**Hand-over after the customer visit: small camera tank for coding courses**

The customer runs coding courses in schools. It owns the robots, lends them to pupils and repairs them itself between courses. It wants a palm-sized tracked robot that pupils program and drive over Wi-Fi while watching live video from its camera. It will take 3,000 a year. This is a cheap product.

**Size and use**
- At most 70 mm long, 45 mm wide, 60 mm high and 60 g.
- At least 0.1 m/s on a desk, up a 15 degree ramp, and over a 2 mm cable lying under the belly.
- Half an hour of driving per charge; recharged within two hours.
- Radio range of 10 m in a classroom. It must stop within a second of losing the link.
- Indoors, dry, with lint and hair on the floor.

**Must fit**
- The course is written for the ESP32-CAM module: 27 x 40 mm, two rows of eight 0.64 mm pins at 2.54 mm pitch, rows 22.86 mm apart. Its camera is 8 mm square on a short flex. Its flash shines upward, but must light the scene ahead.
- One USB Type-C socket for charging and programming.

**Handling**
- Pupils plug the module in by hand, with up to 50 N.
- A finger may push with 10 N on the camera's mounting, from the front or the side.
- Any one wheel may be pushed up with 15 N at the middle of its track.

**Repair**
- Tracks, battery and drive must be replaceable with one small screwdriver.

**Our side**
- We are a small plastics moulder with an electronics bench. Our moulds can have two side movements at most, and assembly is by hand with small presses.
- Batteries and camera modules vary with the supply. A change in either must not need a new mould.

**Design reasoning**

**What the numbers ask for**

At 45 g the robot weighs 0.44 N. A 15 degree ramp takes 0.44 x sin 15 = 0.11 N, shared by two tracks. Hands are the hard load: 50 N on the module and 15 N under one wheel are far above anything driving causes. So the drive is sized for speed and friction, and the structure for fingers.

**Stacking it inside 60 mm**

The module could stand on its short end and look ahead by itself. Above a driver board whose top is at 28.4 mm, its 40 mm would reach 68.4 mm, which is too high. I lay it flat on two sockets and stand only the camera up. From the floor upward:

- hull belly at 3.3 mm
- gear cover, top at 14.9 mm under the cell
- cell tray, underside at 19.4 mm
- cell, 20.7 to 26.2 mm
- driver board, 26.8 to 28.4 mm
- module, underside at 39.4 mm
- camera holder, top at 57.2 mm

The camera has no pan or tilt. The driver aims it by turning the vehicle, which saves two servos. The road wheels' contact is 30 mm long and the tracks are 32.7 mm apart, so it turns on the spot easily.

**Energy within the mass**

Three AAA cells weigh about 35 g, over half the allowance. A 300 mAh lithium polymer pouch with its protection board weighs 7 g. Running takes 1.9 W / 3.7 V = 0.51 A, so it lasts 0.3 / 0.51 = 0.59 h. Both motors starting, with the radio at its peak, draw about 0.9 A. A 3 C grade would give just that, so the cell is a 5 C grade, good for 1.5 A.

**Two motors in a 23 mm hull**

Ready-made miniature gearmotors are about 25 mm long, so two end to end exceed the 45 mm width. Staggered front and rear, each would still be longer than the hull is wide, and at about 10 g each they would take a third of the mass allowance.

Instead, two 6 x 12 mm coreless motors lie lengthwise, side by side. Each drives a crown stage of 8:24 and three spur stages of 9:27, which makes 81:1. At 25,000 rpm the sprocket turns at 308 rpm. With the track's pitch line at 4.3 mm radius that is 139 mm/s.

Rated torque at the sprocket is 0.085 x 81 x 0.58 = 4 mN m, or 0.93 N of track pull. With a friction coefficient of about 0.8, the tracks slip on the floor at 0.22 x 0.8 = 0.18 N each, so the motors never stall on open ground. A jammed track can still stall them. At its full 3.7 / 9.2 = 0.40 A each would then make 0.40² x 9.2 = 1.5 W of heat right under the cell. The motor bridges therefore chop the current at 0.15 A, half as much again as the 0.1 A of driving, which leaves 0.15² x 9.2 = 0.2 W. This costs some starting pull: at most 0.138 x 81 x 0.58 = 6.5 mN m remain at the sprocket, or 1.5 N, still far more than the tracks can put on the floor. I estimate 16 to 22 MPa in the gear teeth at that torque, to be tested.

**Holding module 0.3 gears in mesh**

Pins pressed straight into the hull would tie gear accuracy to a large ABS moulding. I use a separate acetal frame, in which one slide per side forms all the pin holes of a train. The crown and compound gears turn on bought 1 x 8 mm dowels.

The compound gears, crown gears and motor pinions are nylon, because acetal doesn't fill such thin pinions in our tools. The output gear has no thin pinion and is acetal. On all but the motor pinions the pin gates sit in wells, so a torn gate doesn't rub on the frame or the next gear.

The output shaft is cold-headed steel. It runs in a nylon bush at the hull's side and in a slot in the frame's spine. Both openings face up, so the whole gearbox drops into the hull, and the cover closes them. With 15 N under the sprocket the bush pushes up with 15 x 15.65 / 11.7 = 20 N, which the cover's cheek takes through a screw just behind it.

**Tracks without links or adjuster**

Link tracks at this pitch would mean 38 links a side to pin by hand. A moulded natural rubber loop has none. It is a round ring in the mould and sits on the wheels with 3% stretch, which replaces an adjuster. Its 38 guide teeth run in the wheels' grooves and also engage the sprocket's eight pockets.

Ten ABS wheels turn on headed steel pins pressed into blind holes in the hull. With 15 N at the track's middle, a pin's 1.4 mm tip sees 15 x 2.55 / 0.269 = 142 MPa.

**What is moulded and what is printed**

The hull, frame, cover, wheels and gears don't depend on the supply, so they are moulded, with no more than two slides each. The hull is olive ABS with 1.2 mm walls.

Three kinds of piece follow bought parts and are printed in PLA. The spacer rails set the height left for the cell, the tray fits round it, and the camera holder fits the top of the module. A thicker cell or a moved connector then needs a new print file and no mould.

The holder is bonded to the module's card slot. An arm carries a hood over the flash, where gold film at 45 degrees turns the light forward.

**Board and leads**

The driver board is two-layer FR4, 37.5 x 52 mm. It carries the charger, load switch, 5 V step-up, two motor bridges and the USB serial bridge. USB socket and slide switch are at the rear edge. The switch cuts both motors and step-up.

Taped bare under the board, the pouch cell would have 0.3 mm to the hull's rim on each side. The rim could pinch one that sits more askew, and a fall could dent it; either can start a fire. The cell is therefore taped into a printed tray, with 0.4 mm to the wall on each side. The tray rests on the rails, 2 mm above the rim, with its ears between their screw bosses, and the driver board is its lid. Above the cell 0.6 mm is left for swelling.

Between tray and gear cover 4.5 mm remains, and the 0.6 mm motor leads run back through it to keyed plugs. No lead crosses a moving joint.

**Putting it together and taking it apart**

1. Build the gearbox in its frame and set it in the hull.
2. Lay the motors in and screw the cover down over a foam pad.
3. Screw on the rails from below, before the wheels block the screwdriver.
4. Press on the wheels and stretch the tracks over them.
5. Tape the cell into its tray and lay the tray on the rails.
6. Screw the driver board on over it, plug in the leads, then plug in the module.

All eleven screws are 1.7 x 5 mm. For repair, a track pulls off by hand. With the module unplugged, four screws free the board, and the tray lifts out with the cell. A new cell comes in a new tray, since prying the old one off its tape could pierce it and start a fire. Three more screws free the cover, which lifts out between the rails. With the tracks off, the gearbox follows complete.

**Check against the brief**

| Target | Verdict |
|---|---|
| 70 x 45 x 60 mm | Met: 61 x 40 x 57.2 mm |
| 60 g | Met by estimate: 45 to 50 g |
| 0.1 m/s | Met by calculation at 3.7 V: 139 mm/s. Not shown on a nearly empty cell, at 3.0 V: 139 x 2.08 / 2.78 = 104 mm/s, less what the bridges' voltage drop costs; to be worked out and tested |
| 15 degree ramp | Pull is ample; grip and tipping to be tested |
| 2 mm cable | Met: 2.4 mm under the belly boss, the hull's lowest point |
| Half an hour | 35 minutes calculated; to be tested on aged cells |
| Charge in two hours | 300 / 255 = 1.2 h plus the final taper; to be tested |
| 10 m range | To be tested; the antenna lies above the driver board |
| Stop within 1 s | Firmware halts after 0.5 s; to be tested |
| 50 N on the module | To be tested; I estimate that the hull's flanges last to 63 N |
| 10 N on the camera mounting | Holder 10 x 15.9 / 12.5 = 12.7 MPa at worst, at the hood's front edge, against about 50 MPa for PLA. A push at the top asks 10 x 20.3 / (16 x 10.2) = 1.2 N of grip on each pin, which the sockets' data must confirm; whether the bond holds and the sockets' grip keeps the module seated is to be tested |
| 15 N under a wheel | Pins hold: 142 MPa, against a yield of about 300 MPa untreated. Shaft too weak untreated: 15 x 3.85 / 0.170 = 340 MPa at its 1.2 mm end, so it must be hardened and tempered, to class 8.8 (640 MPa) for instance, which isn't specified yet; hull, frame and cover to be tested |
| Repair with one screwdriver | Met for tracks, battery and drive |
| ESP32-CAM module, USB Type-C | Met: sockets at 2.54 mm pitch, rows 22.86 mm apart; one USB socket |
| Flash lights the scene ahead | To be tested |
| Lint and hair | Gears are covered; wheels run open, to be tested |
| No new mould for a changed cell or module | Met for a thicker cell or a moved connector: only printed pieces change |
| Two side movements in a mould | Met: two slides at most |
| Low cost | Not costed |
| 3,000 a year | Not shown: printer time for 4 x 3,000 = 12,000 pieces and the hours of hand assembly must be worked out |

**Weak spots I accept**

- The robot isn't built to survive a fall from a table.
- A new camera module needs a new holder, since the two are bonded.
- Gear pins and wheel pins are pressed in, so a worn gear means changing the gearbox.
- The last two gears pass the frame's rear tie by 0.25 mm, and I estimate only 0.04 mm at the worst of tolerance, play and swelling.
- The heads of the four rail screws pass the hull's sides by only 0.1 mm.

**Still open**

The charger's pad has no vias to carry off heat. The charger makes up to (5 - 3.0) x 0.255 = 0.5 W, so vias must be added before release.

Besides the tests in the table, two trials are still to be done, and no robot goes to a school before both are passed:

- the cell in its tray, in drops from table height; a fall that still dents the pouch cell can start a fire
- the motors' current limit of 0.15 A, with both tracks held fast until the heat settles

design.py (build123d, millimetres) builds the pieces and their assembly, and ends with product, the parts list, where each made piece names the folder of its shop programs. Its other words: bodies: what moves as one, the first standing still; joins: how the copies of a body hold; joints: a tree, each at 0 in the pose drawn; couples: gears, screws, belts and cables; rolls: how it runs on the floor; cables: drawn only; order: each copy with the way it comes from, and how far; show: about six seconds of the product at work; along: threaded on before the wire is fixed; yearly: how many are made in a year; spec: the ratings, loads, sizes and flows of such a product; drives: what moves each axis. Part 1 of 2:

FILE: design.py
"""Mini Wi-Fi camera tank. It drives toward -y; left is -x."""
import math

from build123d import *


SIDES = {"left": -1, "right": 1}
DRAFT = 0.6
LEAD_IN = 0.3
ROOT_R = 0.3  # inside corners of mouldings

# Running gear
TRACK_X, TRACK_W, TRACK_T = 16.35, 6.7, 0.8
TREAD_BAND_W, TREAD_GROOVE_W, TREAD_DEPTH, TREADS_A_PITCH = 1.7, 0.4, 0.1, 3
TRACK_PITCH_LINE, TRACK_STRETCH = 0.3, 0.03
# Free, a track is a round ring, which is stretched onto the wheels. It is drawn on them, tight all round and short at each end
TRACK_GRIP, TRACK_SHORT = 0.1, 0.35
GUIDE_H, GUIDE_ROOT, GUIDE_TIP = 1.0, 1.3, 0.8  # guide teeth as wide as the smooth band, which the sprocket also drives
WHEEL_R, WHEEL_X, WHEEL_W = 4.4, 13.0, 7.0
IDLER = (-25.0, 8.3)
ROAD_WHEELS = [(y, WHEEL_R + TRACK_T) for y in (-15.0, -5.0, 5.0, 15.0)]
WHEELS = {"idler": IDLER, **{f"road wheel {k + 1}": at for k, at in enumerate(ROAD_WHEELS)}}
WHEEL_HUB_R, WHEEL_HUB, WHEEL_RIM_R, WHEEL_WEB, WHEEL_RIBS = 2.25, (0.9, 5.95), 3.45, 1.0, 6  # dished faces
WHEEL_GROOVE_W, WHEEL_GROOVE_R, WHEEL_GROOVE_DRAFT = 2.0, 2.5, 5
AXLE_D, AXLE_TIP_D, AXLE_TIP_L, AXLE_HEAD_D, AXLE_HEAD_H = 2.5, 1.4, 4.7, 3.6, 0.7
AXLE_PLAY, WHEEL_FLOAT, END_FLOAT = 0.2, 0.3, 0.1
# Knurls are straight, of 0.4 pitch, and stand 0.2 over the diameter, so they bite 0.22; they are drawn smooth
KNURL_GRIP = 0.02
AXLE_HOLE_L, AXLE_KNURL = AXLE_TIP_L + LEAD_IN, (1.5, 3.3)
SPROCKET_Y, GEAR_Z = 25.0, 9.2
SPROCKET_R, SPROCKET_TEETH, POCKET_L, POCKET_PLAY = 4.0, 8, 4.4, 0.2
SPROCKET_CAP = WHEEL_W - LEAD_IN  # the hub's closed end, inside the rim

# Hull
HULL_X, WALL = 11.5, 1.2
BELLY_Z, RIM_Z = 3.3, 17.4
NOSE_Y, NOSE_Z, CREASE_Z, GLACIS_Y = -29.0, 11.7, 9.3, -22.0
TAIL_Y, TAIL_CREASE_Z, TAIL_SLOPE_Y, DECK_Z = 31.0, 6.5, 27.0, 13.7
RIM_Y = (-15.1, 18.1)
RAIL_Y = sum(RIM_Y) / 2
FLANGE_X, FLANGE_T, FLANGE_R = 14.2, 1.1, 0.5
ARM_X = WHEEL_X - END_FLOAT
STUB_X = ARM_X + WHEEL_HUB[0]  # the stubs reach into the wheels' dishes
AXLE_BOSS_X = STUB_X - AXLE_HOLE_L - 0.9  # and go on inside as bosses, which close the axles' holes
IDLER_STUB_D, ROAD_STUB_D, IDLER_ARM_Z = 3.6, 3.4, (6.5, 8.3)
BELLY_BOSS_D, BELLY_BOSS_H = 3.0, 0.9
PEG_X, PEG_D, PEG_H, PEG_PLAY = 12.8, 1.3, 1.2, 0.3  # pegs that locate the spacer rails

# Screws: 1.7 x 5, thread-forming
SCREW_D, SCREW_L, SCREW_HEAD_D, SCREW_HEAD_H = 1.7, 5.0, 3.2, 1.4
PILOT_D, CLEAR_D, BOSS_D = 1.35, 1.9, 3.4
RAIL_SCREW_X, RAIL_SCREW_PITCH, POST_X, POST_PITCH = 13.2, 20.0, 15.1, 29.0
RAIL_SCREWS = [(s * RAIL_SCREW_X, RAIL_Y + k * RAIL_SCREW_PITCH / 2) for s in SIDES.values() for k in (-1, 1)]
POSTS = [(s * POST_X, RAIL_Y + k * POST_PITCH / 2) for s in SIDES.values() for k in (-1, 1)]
FRONT_BOSS_Y, REAR_BOSSES = -13.0, [(s * 9.1, 29.2) for s in SIDES.values()]  # gear cover's screws, one behind each bush

# Gear trains: a crown stage of 8 : 24 and three spur stages of 9 : 27, 81 : 1
MODULE, PRESSURE_ANGLE, SHIFT, BACKLASH = 0.3, 20, 0.4, 0.07
MOTOR_TEETH, MOTOR_TIP_R, MOTOR_ROOT_R, CROWN_TEETH = 8, 1.56, 0.9, 24
PINION_TEETH, PINION_TIP_R, PINION_ROOT_R = 9, 1.74, 1.03
GEAR_TEETH, GEAR_TIP_R, GEAR_ROOT_R = 27, 4.23, 3.53
STAGE = GEAR_TEETH // PINION_TEETH
# The load parts the gears by their play, so every mesh is set close; the contact ratio under load is 1.25, and 1.1 at the crown
BEARING_PLAY, MESH_CLOSE = 0.08, 0.05
GEAR_CENTRES = MODULE * (PINION_TEETH + GEAR_TEETH) / 2 - MESH_CLOSE
SECOND_Y, FIRST_Y, CROWN_Y = PIN_YS = [SPROCKET_Y - k * GEAR_CENTRES for k in (1, 2, 3)]
GEAR_W, COMPOUND_L, OUTPUT_W, CROWN_L, CROWN_DISC = 1.0, 2.75, 1.35, 3.2, 0.8
HUB_D, HUB_H = 1.9, 0.15  # thrust hubs, which place each gear between two faces of the frame
GATE_R, GATE_WELL_D, GATE_WELL_H = 1.6, 1.2, 0.4  # a well sinks the gate, so that a vestige of 0.5 stays below the thrust hub
OUTPUT_GATE_R = 2.2  # the output gear's well keeps away from its pressed bore
CROWN_STEP_R, CROWN_STEP_H = 2.4, 0.2  # a step round the crown's pinion keeps the wall behind its well
CROWN_X, FIRST_X, SECOND_X, OUTPUT_X = 7.5, 5.6, 4.2, 2.8  # outer faces
CROWN_R, CROWN_TOOTH_H = 4.05, 0.73
CROWN_SECTIONS = [(3.45, 0.52, 0.16), (4.02, 0.9, 0.1)]  # radius, thickness at the root, at the tip
PIN_D, PIN_L, PIN_X, PIN_GRIP = 1.0, 8.0, 0.4, 0.01  # ISO 2338 dowels, a light press in the frame and trapped by the cover; the gears turn on them
SHAFT_D, SHAFT_X, SHOULDER_D, COLLAR_D, COLLAR_L, JOURNAL_D = 1.2, (0.25, 18.15), 1.9, 2.6, 0.7, 1.5
SPROCKET_BORE_L = SHAFT_X[1] - WHEEL_X
BUSH_D, BUSH_X, BUSH_FLANGE_D, BUSH_FLANGE_T, BUSH_GRIP = 2.8, (6.65, 12.4), 3.8, 1.0, 0.02
COLLAR_X = BUSH_X[0] - END_FLOAT
MOTOR_D, MOTOR_L, MOTOR_X, MOTOR_FACE_Y = 6.0, 12.0, 5.0, CROWN_Y - 6.4  # 0612 coreless motor
MOTOR_SHAFT_D, MOTOR_SHAFT_L, MOTOR_NOSE_D, MOTOR_NOSE_L, MOTOR_PINION_L = 0.8, 3.8, 2.0, 0.5, 2.4
MOTOR_Y = (MOTOR_FACE_Y - MOTOR_L, MOTOR_FACE_Y)
MOTOR_MIDDLES = [(s * MOTOR_X, sum(MOTOR_Y) / 2, GEAR_Z) for s in SIDES.values()]
GEAR_SLIDE, MOTOR_SLIDE = 0.7, 1.6  # each is lowered so far ahead of its place, and slid back into mesh

# Gear frame on the hull's floor, and its cover
RIB, CRADLE_T, MOTOR_FLOAT = 0.95, 1.1, 0.05
FLOOR_Z = BELLY_Z + WALL
SPINE_X, OUTER_WALL_X, CASE_X, CASE_Z = OUTPUT_X - OUTPUT_W - HUB_H - END_FLOAT, 7.7, 8.7, GEAR_Z + 1.3
# For each pin, the faces on either side of its gear; the crown's thrust holds it against the outer wall
THRUST_FACES = [(SPINE_X, SECOND_X + HUB_H + END_FLOAT), (FIRST_X - COMPOUND_L - HUB_H - END_FLOAT, FIRST_X + HUB_H + END_FLOAT),
                (CROWN_X - CROWN_L - HUB_H - END_FLOAT, OUTER_WALL_X)]
CRADLE_YS, CRADLE_Z, SADDLE_Z, SADDLE_PLAY = (-7.6, -0.6), GEAR_Z - 1.5, GEAR_Z + 1.3, 0.05
CASE_Y, BULKHEAD_Y = (CRADLE_YS[0] - CRADLE_T / 2, SPROCKET_Y + 2.2), MOTOR_FACE_Y + MOTOR_FLOAT
HEEL_Y, HEEL_Z = SPROCKET_Y + 1.3, FLOOR_Z + 1.2  # the frame's rear end steps up over the tail's slope
ARCH_X, ARCH_Y, ARCH_Z = OUTER_WALL_X - 0.2, (BULKHEAD_Y - 0.5, ROAD_WHEELS[-1][0] + 2.1), 7.1  # its outer walls bridge the axles' bosses
TIE_Y, TIE_H = SPROCKET_Y - GEAR_CENTRES / 2, 0.8  # a tie from wall to wall, low enough for the teeth of the last two gears to pass
FRAME_PEG_OFF = PEG_D / 2 + 0.15  # pegs guide the frame sideways; the bushes in the hull's slots place it lengthwise
FRAME_PEGS = [(s * x, y) for s in SIDES.values() for x, y in ((SPINE_X + FRAME_PEG_OFF, sum(CRADLE_YS) / 2), (OUTER_WALL_X - FRAME_PEG_OFF, SPROCKET_Y - 0.8))]
MOTOR_PAD, MOTOR_PAD_T = (16.6, CRADLE_YS[1] - CRADLE_YS[0] - RIB), 2.0  # foam, wedged between the cover's saddles, and squeezed 25 % onto the motors
COVER_T, DECK_T, COVER_X, SKIRT_Z, SKIRT_LEAD_IN = 1.2, 1.6, 10.0, 8.0, 0.5
COVER_Y = MOTOR_Y[0] - END_FLOAT - MOTOR_FLOAT - COVER_T
COVER_DECK_Y, CHEEK_X, CHEEK_Z, LUG_W = 22.6, 11.9, GEAR_Z + 1.1, 4.2
LEAD_NOTCH_W, LEAD_NOTCH_Z = 3.8, GEAR_Z + 1.5
COVER_Z = DECK_Z + COVER_T

# Spacer rails, cell and driver board
SPACER_X, SPACER_T, POST_W, POST_R = (10.5, 17.2), 2.0, 4.2, 1.0
RAIL_BOSS_H = 2.0  # bosses give the rails' screws two diameters of thread and cover their tips
BOARD_W, BOARD_L, BOARD_T, BOARD_R, BOARD_Z = 37.5, 52.0, 1.6, 2.0, 26.8
BOARD_TOP = BOARD_Z + BOARD_T
BOARD_HOLE_D, LEG_HOLE_D = 2.0, 1.0
CELL_W, CELL_BODY_W, CELL_T, CELL_Y = 20.0, 18.4, 5.5, (-25.0, 5.0)  # 552030 pouch
CELL_PCM_L = 3.0
TAPE_T, TAPE_R, CELL_TAPE = 0.3, 0.5, (13.0, 27.0)
TRAY_Z, TRAY_FLOOR, TRAY_WALL, TRAY_PLAY = RIM_Z + SPACER_T, 1.0, 0.8, 0.4  # the cell's tray lies on the rails; its walls are two beads thick
TRAY_EAR_X, TRAY_EAR_L = 14.0, RAIL_SCREW_PITCH - BOSS_D - 0.4  # ears between the rails' bosses
TRAY_NOTCH_X, TRAY_LEG_ROOM = (-7.2, -2.8), 1.7  # for the cell's leads, and for the sockets' legs under the board
CELL_Z = TRAY_Z + TRAY_FLOOR + TAPE_T + CELL_T / 2
PITCH, ROW_X, ROW_Y, ROW_PINS = 2.54, 11.43, -0.9, 8  # ESP32-CAM: two rows of 0.64 square pins, 22.86 apart
HEADER_PINS = [(s * ROW_X, ROW_Y + (k - (ROW_PINS - 1) / 2) * PITCH) for s in SIDES.values() for k in range(ROW_PINS)]
POST_PIN, SOCKET_H, SOCKET_FOOT, CONTACT_W, STRIP_H = 0.64, 8.5, 0.4, 1.3, 2.5
USB_AT, USB_W, USB_H, USB_L = (-7.2, 22.3), 8.94, 3.26, 7.35  # USB Type-C receptacle
USB_TAB_X = 2.1
SWITCH_AT, SWITCH_SIZE, SWITCH_TRAVEL, SWITCH_WINDOW = (5.2, 23.8), (8.7, 3.6, 3.4), 2.0, (-0.3, 3.3)
BUTTON_AT, BUTTON_SIZE, BUTTON_H, BUTTON_TRAVEL = (15.6, 5.0), (4.2, 3.2, 1.5), 2.1, 0.2
INDUCTOR_AT, INDUCTOR_D, INDUCTOR_H, INDUCTOR_CORE_D = (-2.2, -13.2), 4.1, 3.4, 2.0
TERMINAL_D, TERMINAL_H, TERMINAL_ANGLE = 0.9, 1.0, 115
BRIDGE_AT, BRIDGE_SIZE, BRIDGE_SPAN, BRIDGE_PITCH = (3.6, -5.0), (3.9, 9.9, 1.6), 6.0, 1.27  # SOIC-16
MOTOR_SOCKET_X, MOTOR_SOCKET, MOTOR_PLUG = 15.1, (4.0, 4.25, 2.9), (3.0, 2.8, 1.9)  # JST SH, 2 ways
CELL_SOCKET_X, CELL_SOCKET, CELL_PLUG = 3.2, (7.9, 6.0, 5.5), (5.8, 4.8, 3.8)  # JST PH, 2 ways
MOTOR_PLUG_PITCH, CELL_PLUG_PITCH, PLUG_OUT, PLUG_GRIP = 1.0, 2.0, 2.0, 0.02
MOTOR_SOCKET_Y, CELL_SOCKET_Y = 25.0, 23.0  # their mouths; the leads turn inside the hull's length

# Camera board, camera and holder
CAM_W, CAM_Y, CAM_T, CAM_R = 27.0, (-27.5, 12.5), 1.2, 2.0
CAM_Z = BOARD_TOP + SOCKET_H + STRIP_H
CAM_TOP = CAM_Z + CAM_T
RADIO_W, RADIO_Y, RADIO_T = 18.0, (-27.0, -1.5), 0.9
SHIELD_W, SHIELD_Y, SHIELD_H, ANTENNA_SOCKET_AT = 15.8, (-20.0, -2.5), 2.2, (6.3, -18.5)
FPC_W, FPC_Y, FPC_H, FPC_WAYS, FPC_PITCH, LATCH_L = 16.2, (-14.5, -10.3), 2.2, 24, 0.5, 1.5  # 24-way flex connector
ANCHOR_X, ANCHOR_W = FPC_W / 2 - 1, 0.8
CARD_W, CARD_Y, CARD_H = 14.7, (-3.6, 11.4), 1.8  # microSD slot
LENS_Z, CAMERA_W, CAMERA_BASE, BARREL_L, LENS_D, LENS_L = CAM_TOP + 11.7, 8.0, 2.2, 2.2, 7.0, 1.4
FLEX_W, FLEX_T, FLEX_TAB_W, FLEX_R, FLEX_Z = 6.0, 0.15, 12.5, 1.2, CAM_TOP + 0.8
HOLDER_Z = CAM_TOP + CARD_H
HOLDER_W, HOLDER_H, HOLDER_Y, HOLDER_R = 11.5, 14.8, (-6.2, -2.6), 1.0
RECESS_W, RECESS_H, RECESS_Y = 8.7, 14.0, -4.0  # the roof is four layers thick
HOLDER_FOOT_Y, GUSSET_H, GUSSET_W = 5.0, 9.0, 2.0
ARM_H, ARM_W, ARM_Y = 3.0, 5.0, (-4.6, 2.0)
HOOD_X, HOOD_W, HOOD_H, HOOD_Y, HOOD_WALL = 12.1, 5.5, 5.2, (-20.5, -15.0), 0.8  # its walls are two beads thick
FOIL_W, FOIL_L, FOIL_T, FOIL_ANGLE = 3.8, 6.0, 0.1, 45
CAMERA_TAPE = (7.6, 13.0)
REGULATORS = [(-10.1, -17.0), (11.4, -13.0)]
LED_AT, LED_SIZE = (HOOD_X - 0.6, -18.0), (3.0, 3.0, 0.7)
FLEX_Y = RECESS_Y - TAPE_T
CAMERA_Y = FLEX_Y - FLEX_T
WIRE_D, CELL_WIRE_D = 0.6, 0.9

ON_FLOOR = (Align.CENTER, Align.CENTER, Align.MIN)


def both(x):
    return (-x, x)


def about(middle, size):
    return (middle - size / 2, middle + size / 2)


def block(xs, ys, zs, draft=0.0, mode=Mode.ADD):
    """A block that has these sizes at zs[0] and narrows by draft (or widens, if negative) toward zs[1]."""
    up = 1 if zs[1] > zs[0] else -1
    high = abs(zs[1] - zs[0])
    grow = 2 * high * math.tan(math.radians(max(-draft, 0)))
    start, way = (zs[1], -up) if draft < 0 else (zs[0], up)
    with BuildSketch(Plane((sum(xs) / 2, sum(ys) / 2, start), x_dir=(1, 0, 0), z_dir=(0, 0, way))) as base:
        Rectangle(abs(xs[1] - xs[0]) + grow, abs(ys[1] - ys[0]) + grow)
    extrude(base.sketch, high, taper=abs(draft), mode=mode)


def prism(points, xs, mode=Mode.ADD):
    """An outline of (y, z) points, drawn out between two x."""
    with BuildSketch(Plane.YZ.offset(min(xs))) as outline:
        Polygon(*points, align=None)
    extrude(outline.sketch, abs(xs[1] - xs[0]), dir=(1, 0, 0), mode=mode)


def turned(points, mode=Mode.ADD, roots=()):
    """An outline of (r, z) points, revolved about z; its corners at the heights in roots are rounded."""
    with BuildSketch(Plane.XZ) as outline:
        Polygon(*points, align=None)
        if roots:
            fillet([v for v in outline.vertices() if any(math.isclose(v.Y, z) for z in roots)], ROOT_R)
    revolve(outline.sketch, Axis.Z, mode=mode)


def pilot_hole(x, y, top, depth, up=1):
    """A screw's pilot hole with its lead-in, in a face that looks up (1) or down (-1)."""
    with Locations(Plane((x, y, top), z_dir=(0, 0, -up))):
        Cylinder(PILOT_D / 2, depth, align=ON_FLOOR, mode=Mode.SUBTRACT)
        Cone(PILOT_D / 2 + 0.2, PILOT_D / 2, LEAD_IN, align=ON_FLOOR, mode=Mode.SUBTRACT)


def bearing_slot(plane, at, width, top, length, flare=0.0):
    """A slot that is open upward, round about the gear axes' height, with a lead-in."""
    r, neck = width / 2, top - LEAD_IN
    wide = r + (neck - GEAR_Z) * math.tan(math.radians(flare))
    with BuildSketch(plane) as slot:
        with Locations((at, GEAR_Z)):
            Circle(r)
        half = [(r, GEAR_Z), (wide, neck), (wide + LEAD_IN, top)]
        Polygon(*[(at + u, z) for u, z in half], *[(at - u, z) for u, z in half[::-1]], align=None)
    extrude(slot.sketch, length, mode=Mode.SUBTRACT)


# ---------------------------------------------------------------- hull, gear frame and gear cover

def hull_section(top):
    """The hull's bottom, from the nose to the tail, with both ends carried up to top."""
    lean = math.tan(math.radians(2 * DRAFT))
    return [(NOSE_Y - (top - NOSE_Z) * lean, top), (NOSE_Y + (NOSE_Z - CREASE_Z) * lean, CREASE_Z), (GLACIS_Y, BELLY_Z),
            (TAIL_SLOPE_Y, BELLY_Z), (TAIL_Y - (DECK_Z - TAIL_CREASE_Z) * lean, TAIL_CREASE_Z), (TAIL_Y + (top - DECK_Z) * lean, top)]


def make_hull():
    bottom = hull_section(RIM_Z + 2 * WALL)
    with BuildPart() as hull:
        prism([(NOSE_Y, NOSE_Z), *bottom[1:-1], (TAIL_Y, DECK_Z), (RIM_Y[1] + 0.2, DECK_Z), (RIM_Y[1], RIM_Z),
               (RIM_Y[0], RIM_Z), (RIM_Y[0] - 0.3, NOSE_Z)], both(HULL_X))
        fillet(hull.edges().filter_by(lambda e: abs(e.center().X) > HULL_X / 2 and e.center().Z < NOSE_Z - 0.5), 0.25)
        with BuildPart() as flanges:
            block(both(FLANGE_X), RIM_Y, (RIM_Z - FLANGE_T, RIM_Z))
            fillet(flanges.edges().filter_by(Axis.Z), FLANGE_R)
        with BuildPart(mode=Mode.SUBTRACT) as inside:
            with BuildSketch(Plane.YZ):
                Polygon(*bottom, align=None)
                offset(amount=-WALL, kind=Kind.INTERSECTION)
            extrude(amount=HULL_X, both=True)
            block(both(HULL_X - WALL), both(2 * TAIL_Y), (RIM_Z, 0), DRAFT, Mode.INTERSECT)
            fillet(inside.edges().filter_by(lambda e: e.center().Z < DECK_Z), ROOT_R)

        # Bosses for the gear cover and the axles, pegs for the gear frame and seats for the bushes
        with BuildPart():
            for x, y, top in ((0, FRONT_BOSS_Y, SKIRT_Z), *[(*at, DECK_Z) for at in REAR_BOSSES]):
                with Locations((x, y, BELLY_Z)):
                    Cone(BOSS_D / 2 + (top - BELLY_Z) * math.tan(math.radians(DRAFT)), BOSS_D / 2, top - BELLY_Z, align=ON_FLOOR)
            with BuildSketch(Plane.YZ) as seats:
                for y, z in WHEELS.values():
                    r, foot = ROAD_STUB_D / 2, ROAD_STUB_D / 2 + z * math.tan(math.radians(2 * DRAFT))
                    with BuildLine():
                        Polyline((y - r, z), (y - foot, 0), (y + foot, 0), (y + r, z))
                        ThreePointArc((y + r, z), (y, z + r), (y - r, z))
                    make_face()
            for x in (-HULL_X + WALL / 2, AXLE_BOSS_X):
                extrude(seats.sketch.moved(Location((x, 0, 0))), HULL_X - WALL / 2 - AXLE_BOSS_X, dir=(1, 0, 0))
            with BuildSketch(Plane.YZ) as within:
                Polygon(*bottom, align=None)
                offset(amount=-WALL / 2, kind=Kind.INTERSECTION)
            extrude(Plane.YZ * within.sketch_local, HULL_X, both=True, mode=Mode.INTERSECT)
        with Locations(*[(*at, FLOOR_Z) for at in FRAME_PEGS]):
            Cone(PEG_D / 2, PEG_D / 2 - 0.15, PEG_H, align=ON_FLOOR)
        for x in (-HULL_X, HULL_X - 2 * WALL):
            bearing_slot(Plane.YZ.offset(x), SPROCKET_Y, BUSH_D + 0.04, DECK_Z, 2 * WALL, flare=1)

        # Belly boss, under the cover's front screw
        with BuildPart() as belly_boss:
            with Locations((0, FRONT_BOSS_Y, BELLY_Z - BELLY_BOSS_H)):
                Cone(BELLY_BOSS_D / 2 - 0.05, BELLY_BOSS_D / 2, BELLY_BOSS_H, align=ON_FLOOR)
            fillet(belly_boss.faces().sort_by(Axis.Z)[0].edges(), 0.2)
        pilot_hole(0, FRONT_BOSS_Y, SKIRT_Z, SCREW_L - COVER_T + 0.6)
        for at in REAR_BOSSES:
            pilot_hole(*at, DECK_Z, DECK_Z - TAIL_CREASE_Z - WALL / 2)

        # Wheel stubs; the idler's has an arm that is flush with the glacis
        slope = (GLACIS_Y - bottom[1][0]) / (BELLY_Z - CREASE_Z)
        arm = [(GLACIS_Y + (z - BELLY_Z) * slope, z) for z in IDLER_ARM_Z]
        for s in SIDES.values():
            prism([*arm, (arm[1][0], CREASE_Z), (IDLER[0], CREASE_Z), (IDLER[0], IDLER_ARM_Z[0])], (s * (HULL_X - WALL / 2), s * ARM_X))
            for name, (y, z) in WHEELS.items():
                with Locations(Plane((s * STUB_X, y, z), z_dir=(-s, 0, 0))):
                    Cylinder((IDLER_STUB_D if name == "idler" else ROAD_STUB_D) / 2, STUB_X - HULL_X, align=ON_FLOOR)
                    Cylinder((AXLE_TIP_D - KNURL_GRIP) / 2, AXLE_HOLE_L, align=ON_FLOOR, mode=Mode.SUBTRACT)
                    Cone(AXLE_TIP_D / 2 + 0.05, (AXLE_TIP_D - KNURL_GRIP) / 2, LEAD_IN, align=ON_FLOOR, mode=Mode.SUBTRACT)

        # Pegs on the flanges, and notches for the rails' screws
        with Locations(*[(x, RAIL_Y, RIM_Z) for x in both(PEG_X)]):
            Cone(PEG_D / 2, PEG_D / 2 - 0.1, PEG_H, align=ON_FLOOR)
        with BuildSketch(Plane.XY.offset(RIM_Z)):
            with Locations(*[(x + math.copysign(1, x), y) for x, y in RAIL_SCREWS]):
                SlotCenterToCenter(2, CLEAR_D)
        extrude(amount=-FLANGE_T, mode=Mode.SUBTRACT)
    return hull.part


def make_gear_frame():
    """A spine and two outer walls with the posts that carry the gear pins, and the motors' cradles."""
    walls = [(both(SPINE_X), CASE_Y), (both(CASE_X), (BULKHEAD_Y, BULKHEAD_Y + RIB)), *[(both(CASE_X), about(y, CRADLE_T)) for y in CRADLE_YS]]
    for s in SIDES.values():
        walls.append(((s * OUTER_WALL_X, s * CASE_X), (BULKHEAD_Y, CASE_Y[1])))
        for y, (inner, outer) in zip(PIN_YS, THRUST_FACES):
            walls += [((0, s * inner), about(y, HUB_D)), ((s * outer, s * CASE_X), about(y, HUB_D))]
    with BuildPart() as frame:
        with BuildSketch(Plane.XY.offset(FLOOR_Z)) as plan:
            for xs, ys in walls:
                with Locations((sum(xs) / 2, sum(ys) / 2)):
                    Rectangle(abs(xs[1] - xs[0]), ys[1] - ys[0])
            offset(amount=ROOT_R, kind=Kind.INTERSECTION)  # out and back again, which rounds the inside corners
            offset(amount=-ROOT_R)
        extrude(plan.sketch, CASE_Z - FLOOR_Z)
        draft(frame.faces().filter_by(lambda f: FLOOR_Z + 1 < f.center().Z < CASE_Z - 1), Plane.XY.offset(GEAR_Z), DRAFT)
        chamfer(frame.faces().sort_by(Axis.Z)[-1].edges(), LEAD_IN)
        block(both(HULL_X), (NOSE_Y, BULKHEAD_Y), (CASE_Z, CRADLE_Z), DRAFT, Mode.SUBTRACT)
        block(both(CASE_X - RIB / 2), about(TIE_Y, RIB), (FLOOR_Z, FLOOR_Z + TIE_H), DRAFT)
        prism([(HEEL_Y - 0.1, FLOOR_Z), (HEEL_Y, HEEL_Z), (TAIL_Y, HEEL_Z), (TAIL_Y, FLOOR_Z)], both(HULL_X), Mode.SUBTRACT)
        for s in SIDES.values():
            block((s * ARCH_X, s * HULL_X), ARCH_Y, (FLOOR_Z, ARCH_Z), DRAFT, Mode.SUBTRACT)

        # Seats for the motors, and slots for their pinions, the output shafts and the bushes, which are a push fit
        with Locations(*MOTOR_MIDDLES):
            Cylinder(MOTOR_D / 2, MOTOR_L, rotation=(90, 0, 0), mode=Mode.SUBTRACT)
        for s in SIDES.values():
            bearing_slot(Plane.XZ.offset(-MOTOR_FACE_Y - 2), s * MOTOR_X, 2 * MOTOR_TIP_R + LEAD_IN, CASE_Z, 2.5)
        bearing_slot(Plane.YZ.offset(-OUTPUT_X), SPROCKET_Y, SHAFT_D + BEARING_PLAY, CASE_Z, 2 * OUTPUT_X)
        for x in (-HULL_X, BUSH_X[0]):
            bearing_slot(Plane.YZ.offset(x), SPROCKET_Y, BUSH_D - BUSH_GRIP, CASE_Z, HULL_X - BUSH_X[0])

        # A pin slides through the outer wall and is pressed to the floor of its hole in the spine
        for s in SIDES.values():
            for y, (inner, _) in zip(PIN_YS, THRUST_FACES):
                with Locations(Plane((s * (CASE_X + END_FLOAT), y, GEAR_Z), z_dir=(-s, 0, 0))):
                    Cylinder((PIN_D - PIN_GRIP) / 2, CASE_X + END_FLOAT - PIN_X, align=ON_FLOOR, mode=Mode.SUBTRACT)
                    Cylinder(PIN_D / 2, CASE_X - inner, align=ON_FLOOR, mode=Mode.SUBTRACT)
                    Cone(PIN_D / 2 + 0.2, PIN_D / 2, LEAD_IN + END_FLOAT, align=ON_FLOOR, mode=Mode.SUBTRACT)
    return frame.part


def make_gear_cover():
    inner_x, inner_y = CASE_X + 1.5 * END_FLOAT, COVER_Y + COVER_T
    with BuildPart() as cover:
        block(both(COVER_X), (COVER_Y, CASE_Y[1]), (SKIRT_Z, COVER_Z), DRAFT)
        block(both(CHEEK_X), (COVER_DECK_Y, TAIL_Y), (DECK_Z, DECK_Z + DECK_T))
        prism([(COVER_DECK_Y, SKIRT_Z), (COVER_DECK_Y + LEAD_IN, CHEEK_Z), (TAIL_Y, CHEEK_Z), (TAIL_Y, SKIRT_Z)], both(HULL_X), Mode.SUBTRACT)

        # The skirts are the cover's pilot on the frame and keep the gear pins in; the front wall stands ahead of the motors
        with BuildPart(mode=Mode.SUBTRACT) as inside:
            block(both(inner_x), (inner_y, TAIL_Y), (SKIRT_Z, DECK_Z), DRAFT)
            fillet(inside.edges().filter_by(lambda e: e.center().Z > GEAR_Z and e.center().Y < CASE_Y[1]), ROOT_R)
            block(both(inner_x + SKIRT_LEAD_IN), (inner_y - SKIRT_LEAD_IN, TAIL_Y), (SKIRT_Z, SKIRT_Z + 3 * SKIRT_LEAD_IN), 30)

        # A rib holds the frame down, a finger closes the output shafts' slot, saddles stand over the motors
        with BuildPart() as ribs:
            block(both(HULL_X), (inner_y, TAIL_Y), (DECK_Z, DECK_Z + COVER_T / 2))
            block(both(RIB / 2), (BULKHEAD_Y, SPROCKET_Y), (CASE_Z, DECK_Z), -DRAFT)
            block(both(SPINE_X - 2 * END_FLOAT), about(SPROCKET_Y, RIB), (GEAR_Z + (SHAFT_D + BEARING_PLAY) / 2, DECK_Z), -DRAFT)
            chamfer(ribs.faces().sort_by(Axis.Z)[0].edges().filter_by(Axis.X), 0.2)
            for y in CRADLE_YS:
                block(both(COVER_X), about(y, RIB), (SADDLE_Z, DECK_Z), -DRAFT)
            ceiling = ribs.faces().filter_by(Axis.Z).group_by(Axis.Z)[-2][0]
            fillet([e for wire in ceiling.inner_wires() for e in wire.edges()], ROOT_R)
            block(both(COVER_X - COVER_T / 2), (COVER_Y, TAIL_Y), (0, COVER_Z), mode=Mode.INTERSECT)

        # Cheeks on the skirts key the cover in the hull's slots and hold the bushes down; the saddles' seats keep the motors in their cradles
        for s in SIDES.values():
            block((s * (COVER_X - COVER_T / 2), s * (CHEEK_X - 0.05)), about(SPROCKET_Y, BUSH_D - 0.1), (CHEEK_Z, DECK_Z), -DRAFT)
        with Locations(*[(s * COVER_X, SPROCKET_Y, GEAR_Z) for s in SIDES.values()]):
            Cylinder(BUSH_D / 2, 4 * WALL, rotation=(0, 90, 0), mode=Mode.SUBTRACT)
        with Locations(*MOTOR_MIDDLES):
            Cylinder(MOTOR_D / 2 + SADDLE_PLAY, MOTOR_L, rotation=(90, 0, 0), mode=Mode.SUBTRACT)

        # Notches for the motor leads, front lug and screw holes
        for s in SIDES.values():
            block(about(s * MOTOR_X, LEAD_NOTCH_W), about(COVER_Y + COVER_T / 2, 2 * COVER_T), (SKIRT_Z, LEAD_NOTCH_Z), 3, Mode.SUBTRACT)
        with BuildSketch(Plane.XY.offset(SKIRT_Z)):
            with Locations((0, FRONT_BOSS_Y)):
                Circle(LUG_W / 2)
                Rectangle(LUG_W, COVER_Y - FRONT_BOSS_Y + COVER_T / 2, align=(Align.CENTER, Align.MIN))
        extrude(amount=COVER_T)
        with Locations((0, FRONT_BOSS_Y, SKIRT_Z), *[(*at, DECK_Z) for at in REAR_BOSSES]):
            Cylinder(CLEAR_D / 2, DECK_T, align=ON_FLOOR, mode=Mode.SUBTRACT)
    return cover.part


# ---------------------------------------------------------------- gears and shafts

def polar(r, angle):
    return (r * math.cos(angle), r * math.sin(angle))


def teeth_outline(teeth, shift, tip_r, root_r, first):
    """Involute teeth with round roots and radial feet, or parallel ones if shift is negative; one stands first degrees from +x."""
    pressure = math.radians(PRESSURE_ANGLE)
    base_r = MODULE * teeth / 2 * math.cos(pressure)
    thick = MODULE * (math.pi / 2 + 2 * shift * math.tan(pressure)) - BACKLASH / 2

    def flank(r, middle, side):
        roll = math.acos(min(base_r / r, 1))
        half = thick / (MODULE * teeth) + math.tan(pressure) - pressure - math.tan(roll) + roll
        return polar(r, middle + side * half * (max(base_r / r, 1) if shift < 0 else 1))

    step, foot_r = 2 * math.pi / teeth, root_r + 0.35 * MODULE
    with BuildSketch() as outline:
        with BuildLine():
            for k in range(teeth):
                middle = math.radians(first) + k * step
                for side in (-1, 1):
                    Line(flank(foot_r, middle, side), flank(base_r, middle, side))
                    ThreePointArc(*[flank(r, middle, side) for r in (base_r, 0.6 * base_r + 0.4 * tip_r, tip_r)])
                ThreePointArc(flank(tip_r, middle, -1), polar(tip_r, middle), flank(tip_r, middle, 1))
                ThreePointArc(flank(foot_r, middle, 1), polar(root_r, middle + step / 2), flank(foot_r, middle + step, -1))
        make_face()
    return outline.sketch


def pinion_outline():
    return teeth_outline(PINION_TEETH, SHIFT, PINION_TIP_R, PINION_ROOT_R, -90)


def gear_outline():
    return teeth_outline(GEAR_TEETH, -SHIFT, GEAR_TIP_R, GEAR_ROOT_R, -90)


def bore(d, length, start=0.0, lead=LEAD_IN):
    """A bore along z, with its lead-in at start."""
    turned([(0, start), (d / 2 + lead / 3, start), (d / 2, start + lead), (d / 2, start + length), (0, start + length)], Mode.SUBTRACT)


def running_hub(length):
    """Thrust hubs on both ends of a gear so long, and the bore that turns on the pin."""
    with Locations((0, 0, -HUB_H)):
        Cylinder(HUB_D / 2, length + 2 * HUB_H, align=ON_FLOOR)
    bore(PIN_D + BEARING_PLAY, length + 2 * HUB_H, -HUB_H)


def gate_well(r=GATE_R):
    """In a gear's outer face, beside the hub."""
    with Locations((r, 0, 0)):
        Cone(GATE_WELL_D / 2, GATE_WELL_D / 2 - 0.1, GATE_WELL_H, align=ON_FLOOR, mode=Mode.SUBTRACT)


def make_motor_pinion():
    """It is pressed on until the shaft's end meets the anvil."""
    with BuildPart() as pinion:
        extrude(teeth_outline(MOTOR_TEETH, SHIFT, MOTOR_TIP_R, MOTOR_ROOT_R, 180 / MOTOR_TEETH), MOTOR_PINION_L)
        bore(MOTOR_SHAFT_D - KNURL_GRIP, MOTOR_PINION_L)
    return pinion.part


def make_crown_gear():
    with BuildPart() as crown:
        Cylinder(CROWN_R, CROWN_DISC, align=ON_FLOOR)
        with Locations((0, 0, CROWN_DISC)):
            Cone(CROWN_STEP_R, CROWN_STEP_R - CROWN_STEP_H, CROWN_STEP_H, align=ON_FLOOR)
        extrude(pinion_outline(), CROWN_L)
        with BuildPart(mode=Mode.PRIVATE) as tooth:
            for r, root, tip in CROWN_SECTIONS:
                with BuildSketch(Plane.YZ.offset(r)):
                    Polygon((-root / 2, 0), (root / 2, 0), (tip / 2, CROWN_TOOTH_H), (-tip / 2, CROWN_TOOTH_H), align=None)
            loft(ruled=True)
        with Locations((0, 0, CROWN_DISC)), PolarLocations(0, CROWN_TEETH):
            add(tooth.part)
        running_hub(CROWN_L)
        gate_well()
    return crown.part


def make_compound_gear():
    with BuildPart() as gear:
        extrude(gear_outline(), GEAR_W)
        extrude(pinion_outline(), COMPOUND_L)
        running_hub(COMPOUND_L)
        gate_well()
    return gear.part


def make_output_gear():
    with BuildPart() as gear:
        extrude(gear_outline(), OUTPUT_W)
        Cylinder(COLLAR_D / 2, OUTPUT_W + HUB_H, align=ON_FLOOR)
        bore(SHAFT_D - KNURL_GRIP, OUTPUT_W + HUB_H)
        gate_well(OUTPUT_GATE_R)
    return gear.part


def make_gear_pin():
    with BuildPart() as pin:
        Cylinder(PIN_D / 2, PIN_L, align=ON_FLOOR)
        chamfer(pin.edges().filter_by(GeomType.CIRCLE), 0.1)
    return pin.part


def shaft_profile():
    """From the middle outward: gear seat, the shoulder that stops the gear, thrust collar, journal, sprocket seat. The sprocket's knurl passes the bush."""
    r, shoulder, collar, journal = (d / 2 for d in (SHAFT_D, SHOULDER_D, COLLAR_D, JOURNAL_D))
    start, end = SHAFT_X
    steps = [(0, start), (r - 0.1, start), (r, start + 0.2), (r, OUTPUT_X), (shoulder, OUTPUT_X), (shoulder, COLLAR_X - COLLAR_L),
             (collar - 0.1, COLLAR_X - COLLAR_L), (collar, COLLAR_X - COLLAR_L + 0.1), (collar, COLLAR_X - 0.1), (collar - 0.1, COLLAR_X), (journal, COLLAR_X),
             (journal, BUSH_X[1] - 0.2), (r, BUSH_X[1] + 0.1), (r, end - LEAD_IN), (r - 0.15, end), (0, end)]
    return [(radius, x - start) for radius, x in steps]


def make_output_shaft():
    with BuildPart() as shaft:
        turned(shaft_profile())
    return shaft.part


def make_bush():
    length, flange = BUSH_X[1] - BUSH_X[0], BUSH_FLANGE_D / 2
    with BuildPart() as bush:
        turned([(0, 0), (flange, 0), (flange, BUSH_FLANGE_T - LEAD_IN), (flange - LEAD_IN, BUSH_FLANGE_T), (BUSH_D / 2, BUSH_FLANGE_T), (BUSH_D / 2, length), (0, length)])
        bore(JOURNAL_D + BEARING_PLAY, length)
    return bush.part


def make_motor():
    with BuildPart() as motor:
        Cylinder(MOTOR_D / 2, MOTOR_L, align=(Align.CENTER, Align.CENTER, Align.MAX))
        chamfer(motor.edges().filter_by(GeomType.CIRCLE), 0.2)
        Cylinder(MOTOR_NOSE_D / 2, MOTOR_NOSE_L, align=ON_FLOOR)
        with Locations((0, 0, 2 - MOTOR_L)):
            Cylinder(MOTOR_SHAFT_D / 2 + 0.02, MOTOR_L, align=ON_FLOOR, mode=Mode.SUBTRACT)
    return motor.part


def make_motor_rotor():
    inside = MOTOR_L - 2.05
    with BuildPart() as rotor:
        with Locations((0, 0, -inside)):
            Cylinder(MOTOR_SHAFT_D / 2, inside + MOTOR_SHAFT_L, align=ON_FLOOR)
        chamfer(rotor.edges().sort_by(Axis.Z)[-1], 0.1)
    return rotor.part


# ---------------------------------------------------------------- running gear

def wheel_groove():
    """Where the groove's sides meet the rim, along the wheel."""
    spread = (WHEEL_R - WHEEL_GROOVE_R) * math.tan(math.radians(WHEEL_GROOVE_DRAFT))
    return about(TRACK_X - WHEEL_X, WHEEL_GROOVE_W + 2 * spread)


def make_wheel():
    root, mouth = about(TRACK_X - WHEEL_X, WHEEL_GROOVE_W), wheel_groove()
    inner, outer = mouth[0] - WHEEL_WEB, mouth[1] + WHEEL_WEB
    start, end = WHEEL_HUB
    with BuildPart() as wheel:
        turned([(0, start), (WHEEL_HUB_R - 0.3, start), (WHEEL_HUB_R, inner), (WHEEL_RIM_R - 0.05, inner), (WHEEL_RIM_R, 0),
                (WHEEL_R - 0.15, 0), (WHEEL_R, 0.15), (WHEEL_R, mouth[0]), (WHEEL_GROOVE_R, root[0]), (WHEEL_GROOVE_R, root[1]), (WHEEL_R, mouth[1]),
                (WHEEL_R, WHEEL_W - 0.4), (WHEEL_R - 0.4, WHEEL_W), (WHEEL_RIM_R, WHEEL_W), (WHEEL_RIM_R - 0.05, outer),
                (WHEEL_HUB_R, outer), (WHEEL_HUB_R - 0.05, end), (0, end)], roots=(inner, *root, outer))
        with BuildSketch(Plane.XY.offset(outer)):
            with PolarLocations((WHEEL_HUB_R + WHEEL_RIM_R) / 2, WHEEL_RIBS):
                Rectangle(WHEEL_RIM_R - WHEEL_HUB_R + 2 * ROOT_R, RIB)
        extrude(amount=end - outer)
        r = (AXLE_D + AXLE_PLAY) / 2
        turned([(0, 0), (r, 0), (r, end - LEAD_IN), (r + 0.1, end), (0, end)], Mode.SUBTRACT)
    return wheel.part


def axle_profile():
    """From the knurled tip, over the shoulder that stops on the stub, to the head."""
    tip, head = AXLE_TIP_D / 2, AXLE_TIP_L + WHEEL_HUB[1] - WHEEL_HUB[0] + WHEEL_FLOAT
    return [(0, 0), (tip - 0.15, 0), (tip, LEAD_IN), (tip, AXLE_TIP_L), (AXLE_D / 2, AXLE_TIP_L), (AXLE_D / 2, head), (AXLE_HEAD_D / 2, head),
            (AXLE_HEAD_D / 2, head + AXLE_HEAD_H - 0.2), (AXLE_HEAD_D / 2 - 0.3, head + AXLE_HEAD_H), (0, head + AXLE_HEAD_H)]


def make_axle_pin():
    with BuildPart() as pin:
        turned(axle_profile())
    return pin.part


def make_sprocket():
    """Its pockets are open toward the hull, so that it leaves the mould straight."""
    taper = POCKET_L * math.tan(math.radians(DRAFT))
    root_r, dish = SPROCKET_R - GUIDE_H - POCKET_PLAY / 2, WHEEL_W - 1.5
    with BuildPart() as sprocket:
        turned([(0, 0), (SPROCKET_R - LEAD_IN, 0), (SPROCKET_R - taper, LEAD_IN), (SPROCKET_R, POCKET_L), (SPROCKET_R, WHEEL_W - LEAD_IN),
                (SPROCKET_R - LEAD_IN, WHEEL_W), (root_r + 0.15, WHEEL_W), (root_r + 0.1, dish), (1.55, dish), (1.5, SPROCKET_CAP), (0, SPROCKET_CAP)], roots=(dish,))
        with BuildPart(mode=Mode.PRIVATE) as pocket:
            narrow, wide = (GUIDE_TIP + POCKET_PLAY) / 2 + taper, (GUIDE_ROOT + POCKET_PLAY) / 2 + taper + 0.1
            with BuildSketch() as section:
                Polygon((-narrow, root_r - taper), (narrow, root_r - taper), (wide, SPROCKET_R + 0.4), (-wide, SPROCKET_R + 0.4), align=None)
                fillet(section.vertices().group_by(Axis.Y)[0], ROOT_R)
            extrude(amount=POCKET_L, taper=DRAFT)
        with PolarLocations(0, SPROCKET_TEETH):
            add(pocket.part, mode=Mode.SUBTRACT)
        bore(SHAFT_D - KNURL_GRIP, SPROCKET_BORE_L)
    return sprocket.part


def track_path(out):
    """The loop in (y, z), out beyond the wheels' rims. It starts at the back of the sprocket and runs over the top."""
    idler = (IDLER[0] + TRACK_SHORT, IDLER[1])
    wheels = [(Vector(SPROCKET_Y - TRACK_SHORT, GEAR_Z), SPROCKET_R), *[(Vector(*at), WHEEL_R) for at in (idler, ROAD_WHEELS[0], ROAD_WHEELS[-1])]]
    angles = [0.0]
    for (a, ra), (b, rb) in zip(wheels, wheels[1:] + wheels[:1]):
        run = b - a
        angles.append((math.atan2(run.Y, run.X) - math.acos((ra - rb) / run.length)) % (2 * math.pi))
    angles.append(2 * math.pi)
    arcs = [[c + Vector(*polar(r + out, t)) for t in (t0, (t0 + t1) / 2, t1)] for (c, r), t0, t1 in zip(wheels + wheels[:1], angles, angles[1:])]
    edges = [Edge.make_three_point_arc(*arcs[0])]
    for before, arc in zip(arcs, arcs[1:]):
        edges += [Edge.make_line(before[-1], arc[0]), Edge.make_three_point_arc(*arc)]
    return edges


def track_teeth():
    return round(sum(e.length for e in track_path(TRACK_PITCH_LINE)) * SPROCKET_TEETH / (2 * math.pi * (SPROCKET_R + TRACK_PITCH_LINE)))


def ring_path(out):
    """The loop as it lies free: a circle, whose teeth reach the sprocket's pitch when it is stretched."""
    pitch_r = (SPROCKET_R + TRACK_PITCH_LINE) * track_teeth() / SPROCKET_TEETH / (1 + TRACK_STRETCH)
    return [Edge.make_circle(pitch_r - TRACK_PITCH_LINE + out)]


def along_track(path, each):
    """Places on the pitch line, each to a sprocket pitch, with their y pointing inward."""
    edges = path(TRACK_PITCH_LINE)
    length, count = sum(e.length for e in edges), each * track_teeth()
    places, run = [], 0.0
    for edge in edges:
        while len(places) < count and (t := (len(places) * length / count - run) / edge.length) < 1:
            way = edge.tangent_at(t)
            places.append(Location(edge.position_at(t), (0, 0, math.degrees(math.atan2(way.Y, way.X)))))
        run += edge.length
    return places


def make_track(path=track_path):
    outside = TRACK_PITCH_LINE - TRACK_T
    with BuildSketch() as band:
        add(Face(Wire(path(TRACK_T)), [Wire(path(-TRACK_GRIP))]))
    with BuildSketch() as tread:
        add(band.sketch)
        with Locations(*along_track(path, TREADS_A_PITCH)):
            Polygon((-TREAD_GROOVE_W / 2 + 0.08, outside + TREAD_DEPTH), (-TREAD_GROOVE_W / 2 - 0.08, outside - TREAD_DEPTH),
                    (TREAD_GROOVE_W / 2 + 0.08, outside - TREAD_DEPTH), (TREAD_GROOVE_W / 2 - 0.08, outside + TREAD_DEPTH), align=None, mode=Mode.SUBTRACT)
    with BuildSketch() as middle:
        add(band.sketch)
        with Locations(*along_track(path, 1)):
            Polygon((-GUIDE_ROOT / 2 - 0.1, 0), (GUIDE_ROOT / 2 + 0.1, 0), (GUIDE_TIP / 2, TRACK_PITCH_LINE + GUIDE_H),
                    (-GUIDE_TIP / 2, TRACK_PITCH_LINE + GUIDE_H), align=None)
    with BuildPart() as track:
        extrude(Plane.YZ.offset(-TRACK_W / 2) * tread.sketch, TRACK_W, dir=(1, 0, 0))
        extrude(Plane.YZ.offset(-TREAD_BAND_W / 2) * middle.sketch, TREAD_BAND_W, dir=(1, 0, 0))
    return track.part


# ---------------------------------------------------------------- spacer rails, cell and driver board

def make_screw():
    with BuildPart() as screw:
        r = SCREW_HEAD_D / 2
        turned([(0, -SCREW_L), (0.15, -SCREW_L), (SCREW_D / 2, -0.73 * SCREW_L), (SCREW_D / 2, 0), (r, 0), (r, SCREW_HEAD_H - 0.1), (0, SCREW_HEAD_H - 0.1)])
        fillet(screw.faces().sort_by(Axis.Z)[-1].edges(), 0.8)
        with BuildSketch(Plane.XY.offset(SCREW_HEAD_H - 0.8)):
            Rectangle(1.6, 0.4)
            Rectangle(0.4, 1.6)
        extrude(amount=1, mode=Mode.SUBTRACT)
    return screw.part


def make_spacer_rail():
    """The right one; turned end for end it is the left. The gear cover lifts out between the two."""
    height, length = BOARD_Z - RIM_Z, RIM_Y[1] - RIM_Y[0]
    posts, screws = [(POST_X, y) for y in both(POST_PITCH / 2)], [(RAIL_SCREW_X, y) for y in both(RAIL_SCREW_PITCH / 2)]
    with BuildPart() as rail:
        with BuildSketch() as base:
            with Locations((sum(SPACER_X) / 2, 0)):
                Rectangle(SPACER_X[1] - SPACER_X[0], length)
            fillet(base.vertices().group_by(Axis.X)[-1], POST_R)
        extrude(amount=SPACER_T)
        chamfer(rail.edges().filter_by(Axis.Z).group_by(Axis.X)[0], LEAD_IN)
        with BuildSketch():
            with Locations(*posts):
                RectangleRounded(POST_W, POST_W, POST_R)
        extrude(amount=height)
        with Locations(*screws):
            Cylinder(BOSS_D / 2, SPACER_T + RAIL_BOSS_H, align=ON_FLOOR)
        for x, y in posts:
            pilot_hole(x, y, height, SCREW_L - BOARD_T + 0.8)
        for x, y in screws:
            pilot_hole(x, y, 0, SPACER_T + RAIL_BOSS_H, up=-1)
        with Locations((PEG_X, 0)):
            Cylinder((PEG_D + PEG_PLAY) / 2, SPACER_T, align=ON_FLOOR, mode=Mode.SUBTRACT)
    return rail.part


def make_cell():
    body_x, seal_x = CELL_BODY_W / 2, CELL_W / 2
    with BuildPart() as cell:
        with BuildSketch(Plane.XZ.offset(-CELL_Y[1])):
            RectangleRounded(CELL_BODY_W, CELL_T, 2.6)
        extrude(amount=CELL_Y[1] - CELL_Y[0])
        fillet(cell.faces().sort_by(Axis.Y)[0].edges(), 1.2)
        # Side seals, folded down
        for s in SIDES.values():
            with BuildSketch(Plane.XZ.offset(-CELL_Y[1])):
                with Locations((s * (seal_x - 0.3), -0.9)):
                    SlotOverall(3.2, 0.6, rotation=90)
                with Locations((s * (body_x + 0.1), 0.3)):
                    Rectangle(0.8, 0.5)
            extrude(amount=CELL_Y[1] - CELL_Y[0] - 0.8)
    return cell.part

def make_cell_protection():
    with BuildPart() as taped:
        block(both(CELL_BODY_W / 2 - 1), (CELL_Y[1], CELL_Y[1] + CELL_PCM_L), both(CELL_T / 2 - 0.8))
        fillet(taped.faces().sort_by(Axis.Y)[-1].edges(), 0.8)
    return taped.part


def pad(size, thickness):
    with BuildPart() as sheet:
        with BuildSketch():
            RectangleRounded(*size, TAPE_R)
        extrude(amount=thickness)
    return sheet.part


def make_motor_pad():
    return pad(MOTOR_PAD, MOTOR_PAD_T)


def make_cell_tape():
    return pad(CELL_TAPE, TAPE_T)


def make_cell_tray():
    """It rests on the rails, with its ears between their bosses; the driver board is its lid."""
    x, top, ears = CELL_W / 2 + TRAY_PLAY, BOARD_Z - END_FLOAT - TRAY_Z, about(RAIL_Y, TRAY_EAR_L)
    front, back = CELL_Y[0] - TRAY_PLAY, ears[1] - TRAY_WALL
    with BuildPart() as tray:
        block(both(x + TRAY_WALL), (front - TRAY_WALL, ears[1]), (0, top))
        block(both(TRAY_EAR_X), ears, (0, TRAY_FLOOR))
        block(both(x), (front, back), (TRAY_FLOOR, top), mode=Mode.SUBTRACT)
        block(TRAY_NOTCH_X, (back, ears[1]), (CELL_T / 2, top), mode=Mode.SUBTRACT)
        for s in SIDES.values():
            block((s * x, s * TRAY_EAR_X), about(ROW_Y, ROW_PINS * PITCH + 1), (top - TRAY_LEG_ROOM, top), mode=Mode.SUBTRACT)
    return tray.part


def make_driver_board():
    with BuildPart() as board:
        with BuildSketch():
            RectangleRounded(BOARD_W, BOARD_L, BOARD_R)
            with Locations(*POSTS):
                Circle(BOARD_HOLE_D / 2, mode=Mode.SUBTRACT)
            with Locations(*HEADER_PINS):
                Circle(LEG_HOLE_D / 2, mode=Mode.SUBTRACT)
        extrude(amount=BOARD_T)
    return board.part


def make_socket():
    with BuildPart() as socket:
        block(both(1.25), both(ROW_PINS * PITCH / 2 + 0.2), (0, SOCKET_H))
        block(both(2), both((ROW_PINS - 0.4) * PITCH / 2), (0, SOCKET_FOOT), mode=Mode.SUBTRACT)
        with GridLocations(0, PITCH, 1, ROW_PINS):
            Box(CONTACT_W, CONTACT_W, SOCKET_H - 1, align=ON_FLOOR, mode=Mode.SUBTRACT)
        with Locations((0, 0, SOCKET_H - 1)), GridLocations(0, PITCH, 1, ROW_PINS):
            Cone(0.5, 0.8, 1, align=ON_FLOOR, mode=Mode.SUBTRACT)
    return socket.part


def make_socket_contact():
    with BuildPart() as contact:
        block(both(CONTACT_W / 2), both(CONTACT_W / 2), (0, SOCKET_H - 1))
        block(both(POST_PIN / 2 - 0.01), both(POST_PIN / 2 - 0.01), (1, SOCKET_H), mode=Mode.SUBTRACT)
        leg = LEG_HOLE_D / 2 - 0.05
        turned([(0, 0), (0, -BOARD_T - 1.3), (0.15, -BOARD_T - 1.3), (leg, -BOARD_T - 0.4), (leg, 0)])
    return contact.part


def make_usb_socket():
    with BuildPart() as usb:
        with BuildSketch(Plane.XZ.offset(-USB_L / 2)):
            with Locations((0, USB_H / 2)):
                RectangleRounded(USB_W, USB_H, 1.3)
        extrude(amount=USB_L)
        with BuildSketch(Plane.XZ.offset(-USB_L / 2)):
            with Locations((0, USB_H / 2)):
                RectangleRounded(8.34, 2.56, 1.1)
        extrude(amount=USB_L, mode=Mode.SUBTRACT)
        for x in both(USB_TAB_X):  # tabs, folded down behind the insert
            block(about(x, 1.8), (-USB_L / 2 - 0.3, -USB_L / 2), (USB_H - 0.8, USB_H))
    return usb.part


def make_usb_insert():
    with BuildPart() as insert:
        with BuildSketch(Plane.XZ.offset(USB_L / 2 - 1.1)):
            with Locations((0, USB_H / 2)):
                RectangleRounded(8.34, 2.56, 1.1)
        extrude(amount=1.1)
        block(both(3.35), (-USB_L / 2, USB_L / 2 - 1.7), about(USB_H / 2, 0.7))
    return insert.part


def make_power_switch():
    w, l, h = SWITCH_SIZE
    with BuildPart() as switch:
        block(both(w / 2), both(l / 2), (0, h))
        fillet(switch.faces().sort_by(Axis.Z)[-1].edges().filter_by(Axis.Y), 0.4)
        block(both(1.5 + SWITCH_TRAVEL / 2), (-1, 1), (1, h - 0.6), mode=Mode.SUBTRACT)
        block(both(0.85 + SWITCH_TRAVEL / 2), (0, l), (1.1, h - 0.7), mode=Mode.SUBTRACT)
        block(SWITCH_WINDOW, (-l / 2, 0.3 - l / 2), (h - 1.2, h - 0.3), mode=Mode.SUBTRACT)
        for s in SIDES.values():
            block((s * (w / 2 - 0.3), s * w), both(l), (0, 1), mode=Mode.SUBTRACT)
    return switch.part


def make_switch_contact():
    """The leaf that shows in the switch's window."""
    _, l, h = SWITCH_SIZE
    with BuildPart() as leaf:
        block(SWITCH_WINDOW, (0.15 - l / 2, 0.3 - l / 2), (h - 1.2, h - 0.6))
        block((sum(SWITCH_WINDOW) / 2, SWITCH_WINDOW[1]), (0.15 - l / 2, 0.3 - l / 2), (h - 0.6, h - 0.3))
    return leaf.part


def make_switch_slider():
    _, l, h = SWITCH_SIZE
    with BuildPart() as slider:
        block(both(1.5), (-0.95, 0.95), (1.05, h - 0.65))
        block(both(0.75), (0, l / 2 + 2), (1.15, h - 0.75))
    return slider.part


def make_boot_button():
    w, l, h = BUTTON_SIZE
    with BuildPart() as button:
        block(both(w / 2), both(l / 2), (0, h))
        chamfer(button.edges().filter_by(Axis.Z), 0.3)
        block(both(0.35), both(l / 2 + 0.1), (h - 0.7, h))  # the lid's clips
        turned([(0, 0.5), (1.25, 0.5), (1.25, h - 0.3), (0.95, h - 0.3), (0.95, h), (0, h)], Mode.SUBTRACT)
    return button.part


def make_button_plunger():
    low, lid = 0.5 + BUTTON_TRAVEL, BUTTON_SIZE[2] - 0.3
    with BuildPart() as plunger:
        turned([(0, low), (1.2, low), (1.2, lid), (0.9, lid), (0.9, BUTTON_H - 0.1), (0.8, BUTTON_H), (0, BUTTON_H)])
    return plunger.part


def make_inductor():
    r, core = INDUCTOR_D / 2, INDUCTOR_CORE_D / 2
    with BuildPart() as drum:
        turned([(0, 0), (r, 0), (r, 1.2), (r - 0.2, 1.4), (core, 1.4), (core, INDUCTOR_H - 0.6), (r - 0.1, INDUCTOR_H - 0.6),
                (r - 0.1, INDUCTOR_H - 0.15), (r - 0.25, INDUCTOR_H), (0, INDUCTOR_H)])
        with PolarLocations(r - TERMINAL_D / 4, 2, TERMINAL_ANGLE):
            Cylinder(TERMINAL_D / 2, TERMINAL_H, align=ON_FLOOR, mode=Mode.SUBTRACT)
    return drum.part


def make_inductor_terminal():
    """The winding's tinned end, in a notch of the drum's foot."""
    with BuildPart() as terminal:
        Cylinder(TERMINAL_D / 2, TERMINAL_H, align=ON_FLOOR)
        fillet(terminal.edges().sort_by(Axis.Z)[-1], TERMINAL_D / 3)
    return terminal.part


def make_inductor_winding():
    low, high, turns, r = 1.4, INDUCTOR_H - 0.6, 6, 1.5
    wire = (high - low) / turns
    with BuildPart() as winding:
        with BuildSketch(Plane.XZ):
            with BuildLine():
                Polyline((r, high), (INDUCTOR_CORE_D / 2, high), (INDUCTOR_CORE_D / 2, low), (r, low))
                for k in range(turns):
                    ThreePointArc((r, low + k * wire), (r + 0.4 * wire, low + (k + 0.5) * wire), (r, low + (k + 1) * wire))
            make_face()
        revolve(axis=Axis.Z)
    return winding.part


def make_serial_bridge():
    w, l, h = BRIDGE_SIZE
    with BuildPart() as package:
        block(both(w / 2), both(l / 2), (h / 2, h), 10)
        block(both(w / 2), both(l / 2), (h / 2, 0.1), 10)
        block(both(w), both(l / 2 - 0.25), about(h / 2, 0.2), mode=Mode.SUBTRACT)
    return package.part


def make_bridge_leads():
    w, l, h = BRIDGE_SIZE
    with BuildPart() as leads:
        with BuildSketch(Plane.XZ.offset(-0.2)):
            with BuildLine():
                half = [(w / 2 + 0.3, h / 2), (w / 2 + 0.5, 0.1), (BRIDGE_SPAN / 2, 0.1)]
                FilletPolyline(*[(-x, z) for x, z in half[::-1]], *half, radius=0.15)
            trace(line_width=0.2)
        pair = extrude(amount=0.4, mode=Mode.PRIVATE)
        block(both(w / 2 - 0.05), both(l / 2 - 0.25), about(h / 2, 0.2))
        with GridLocations(0, BRIDGE_PITCH, 1, 8):
            add(pair)
    return leads.part
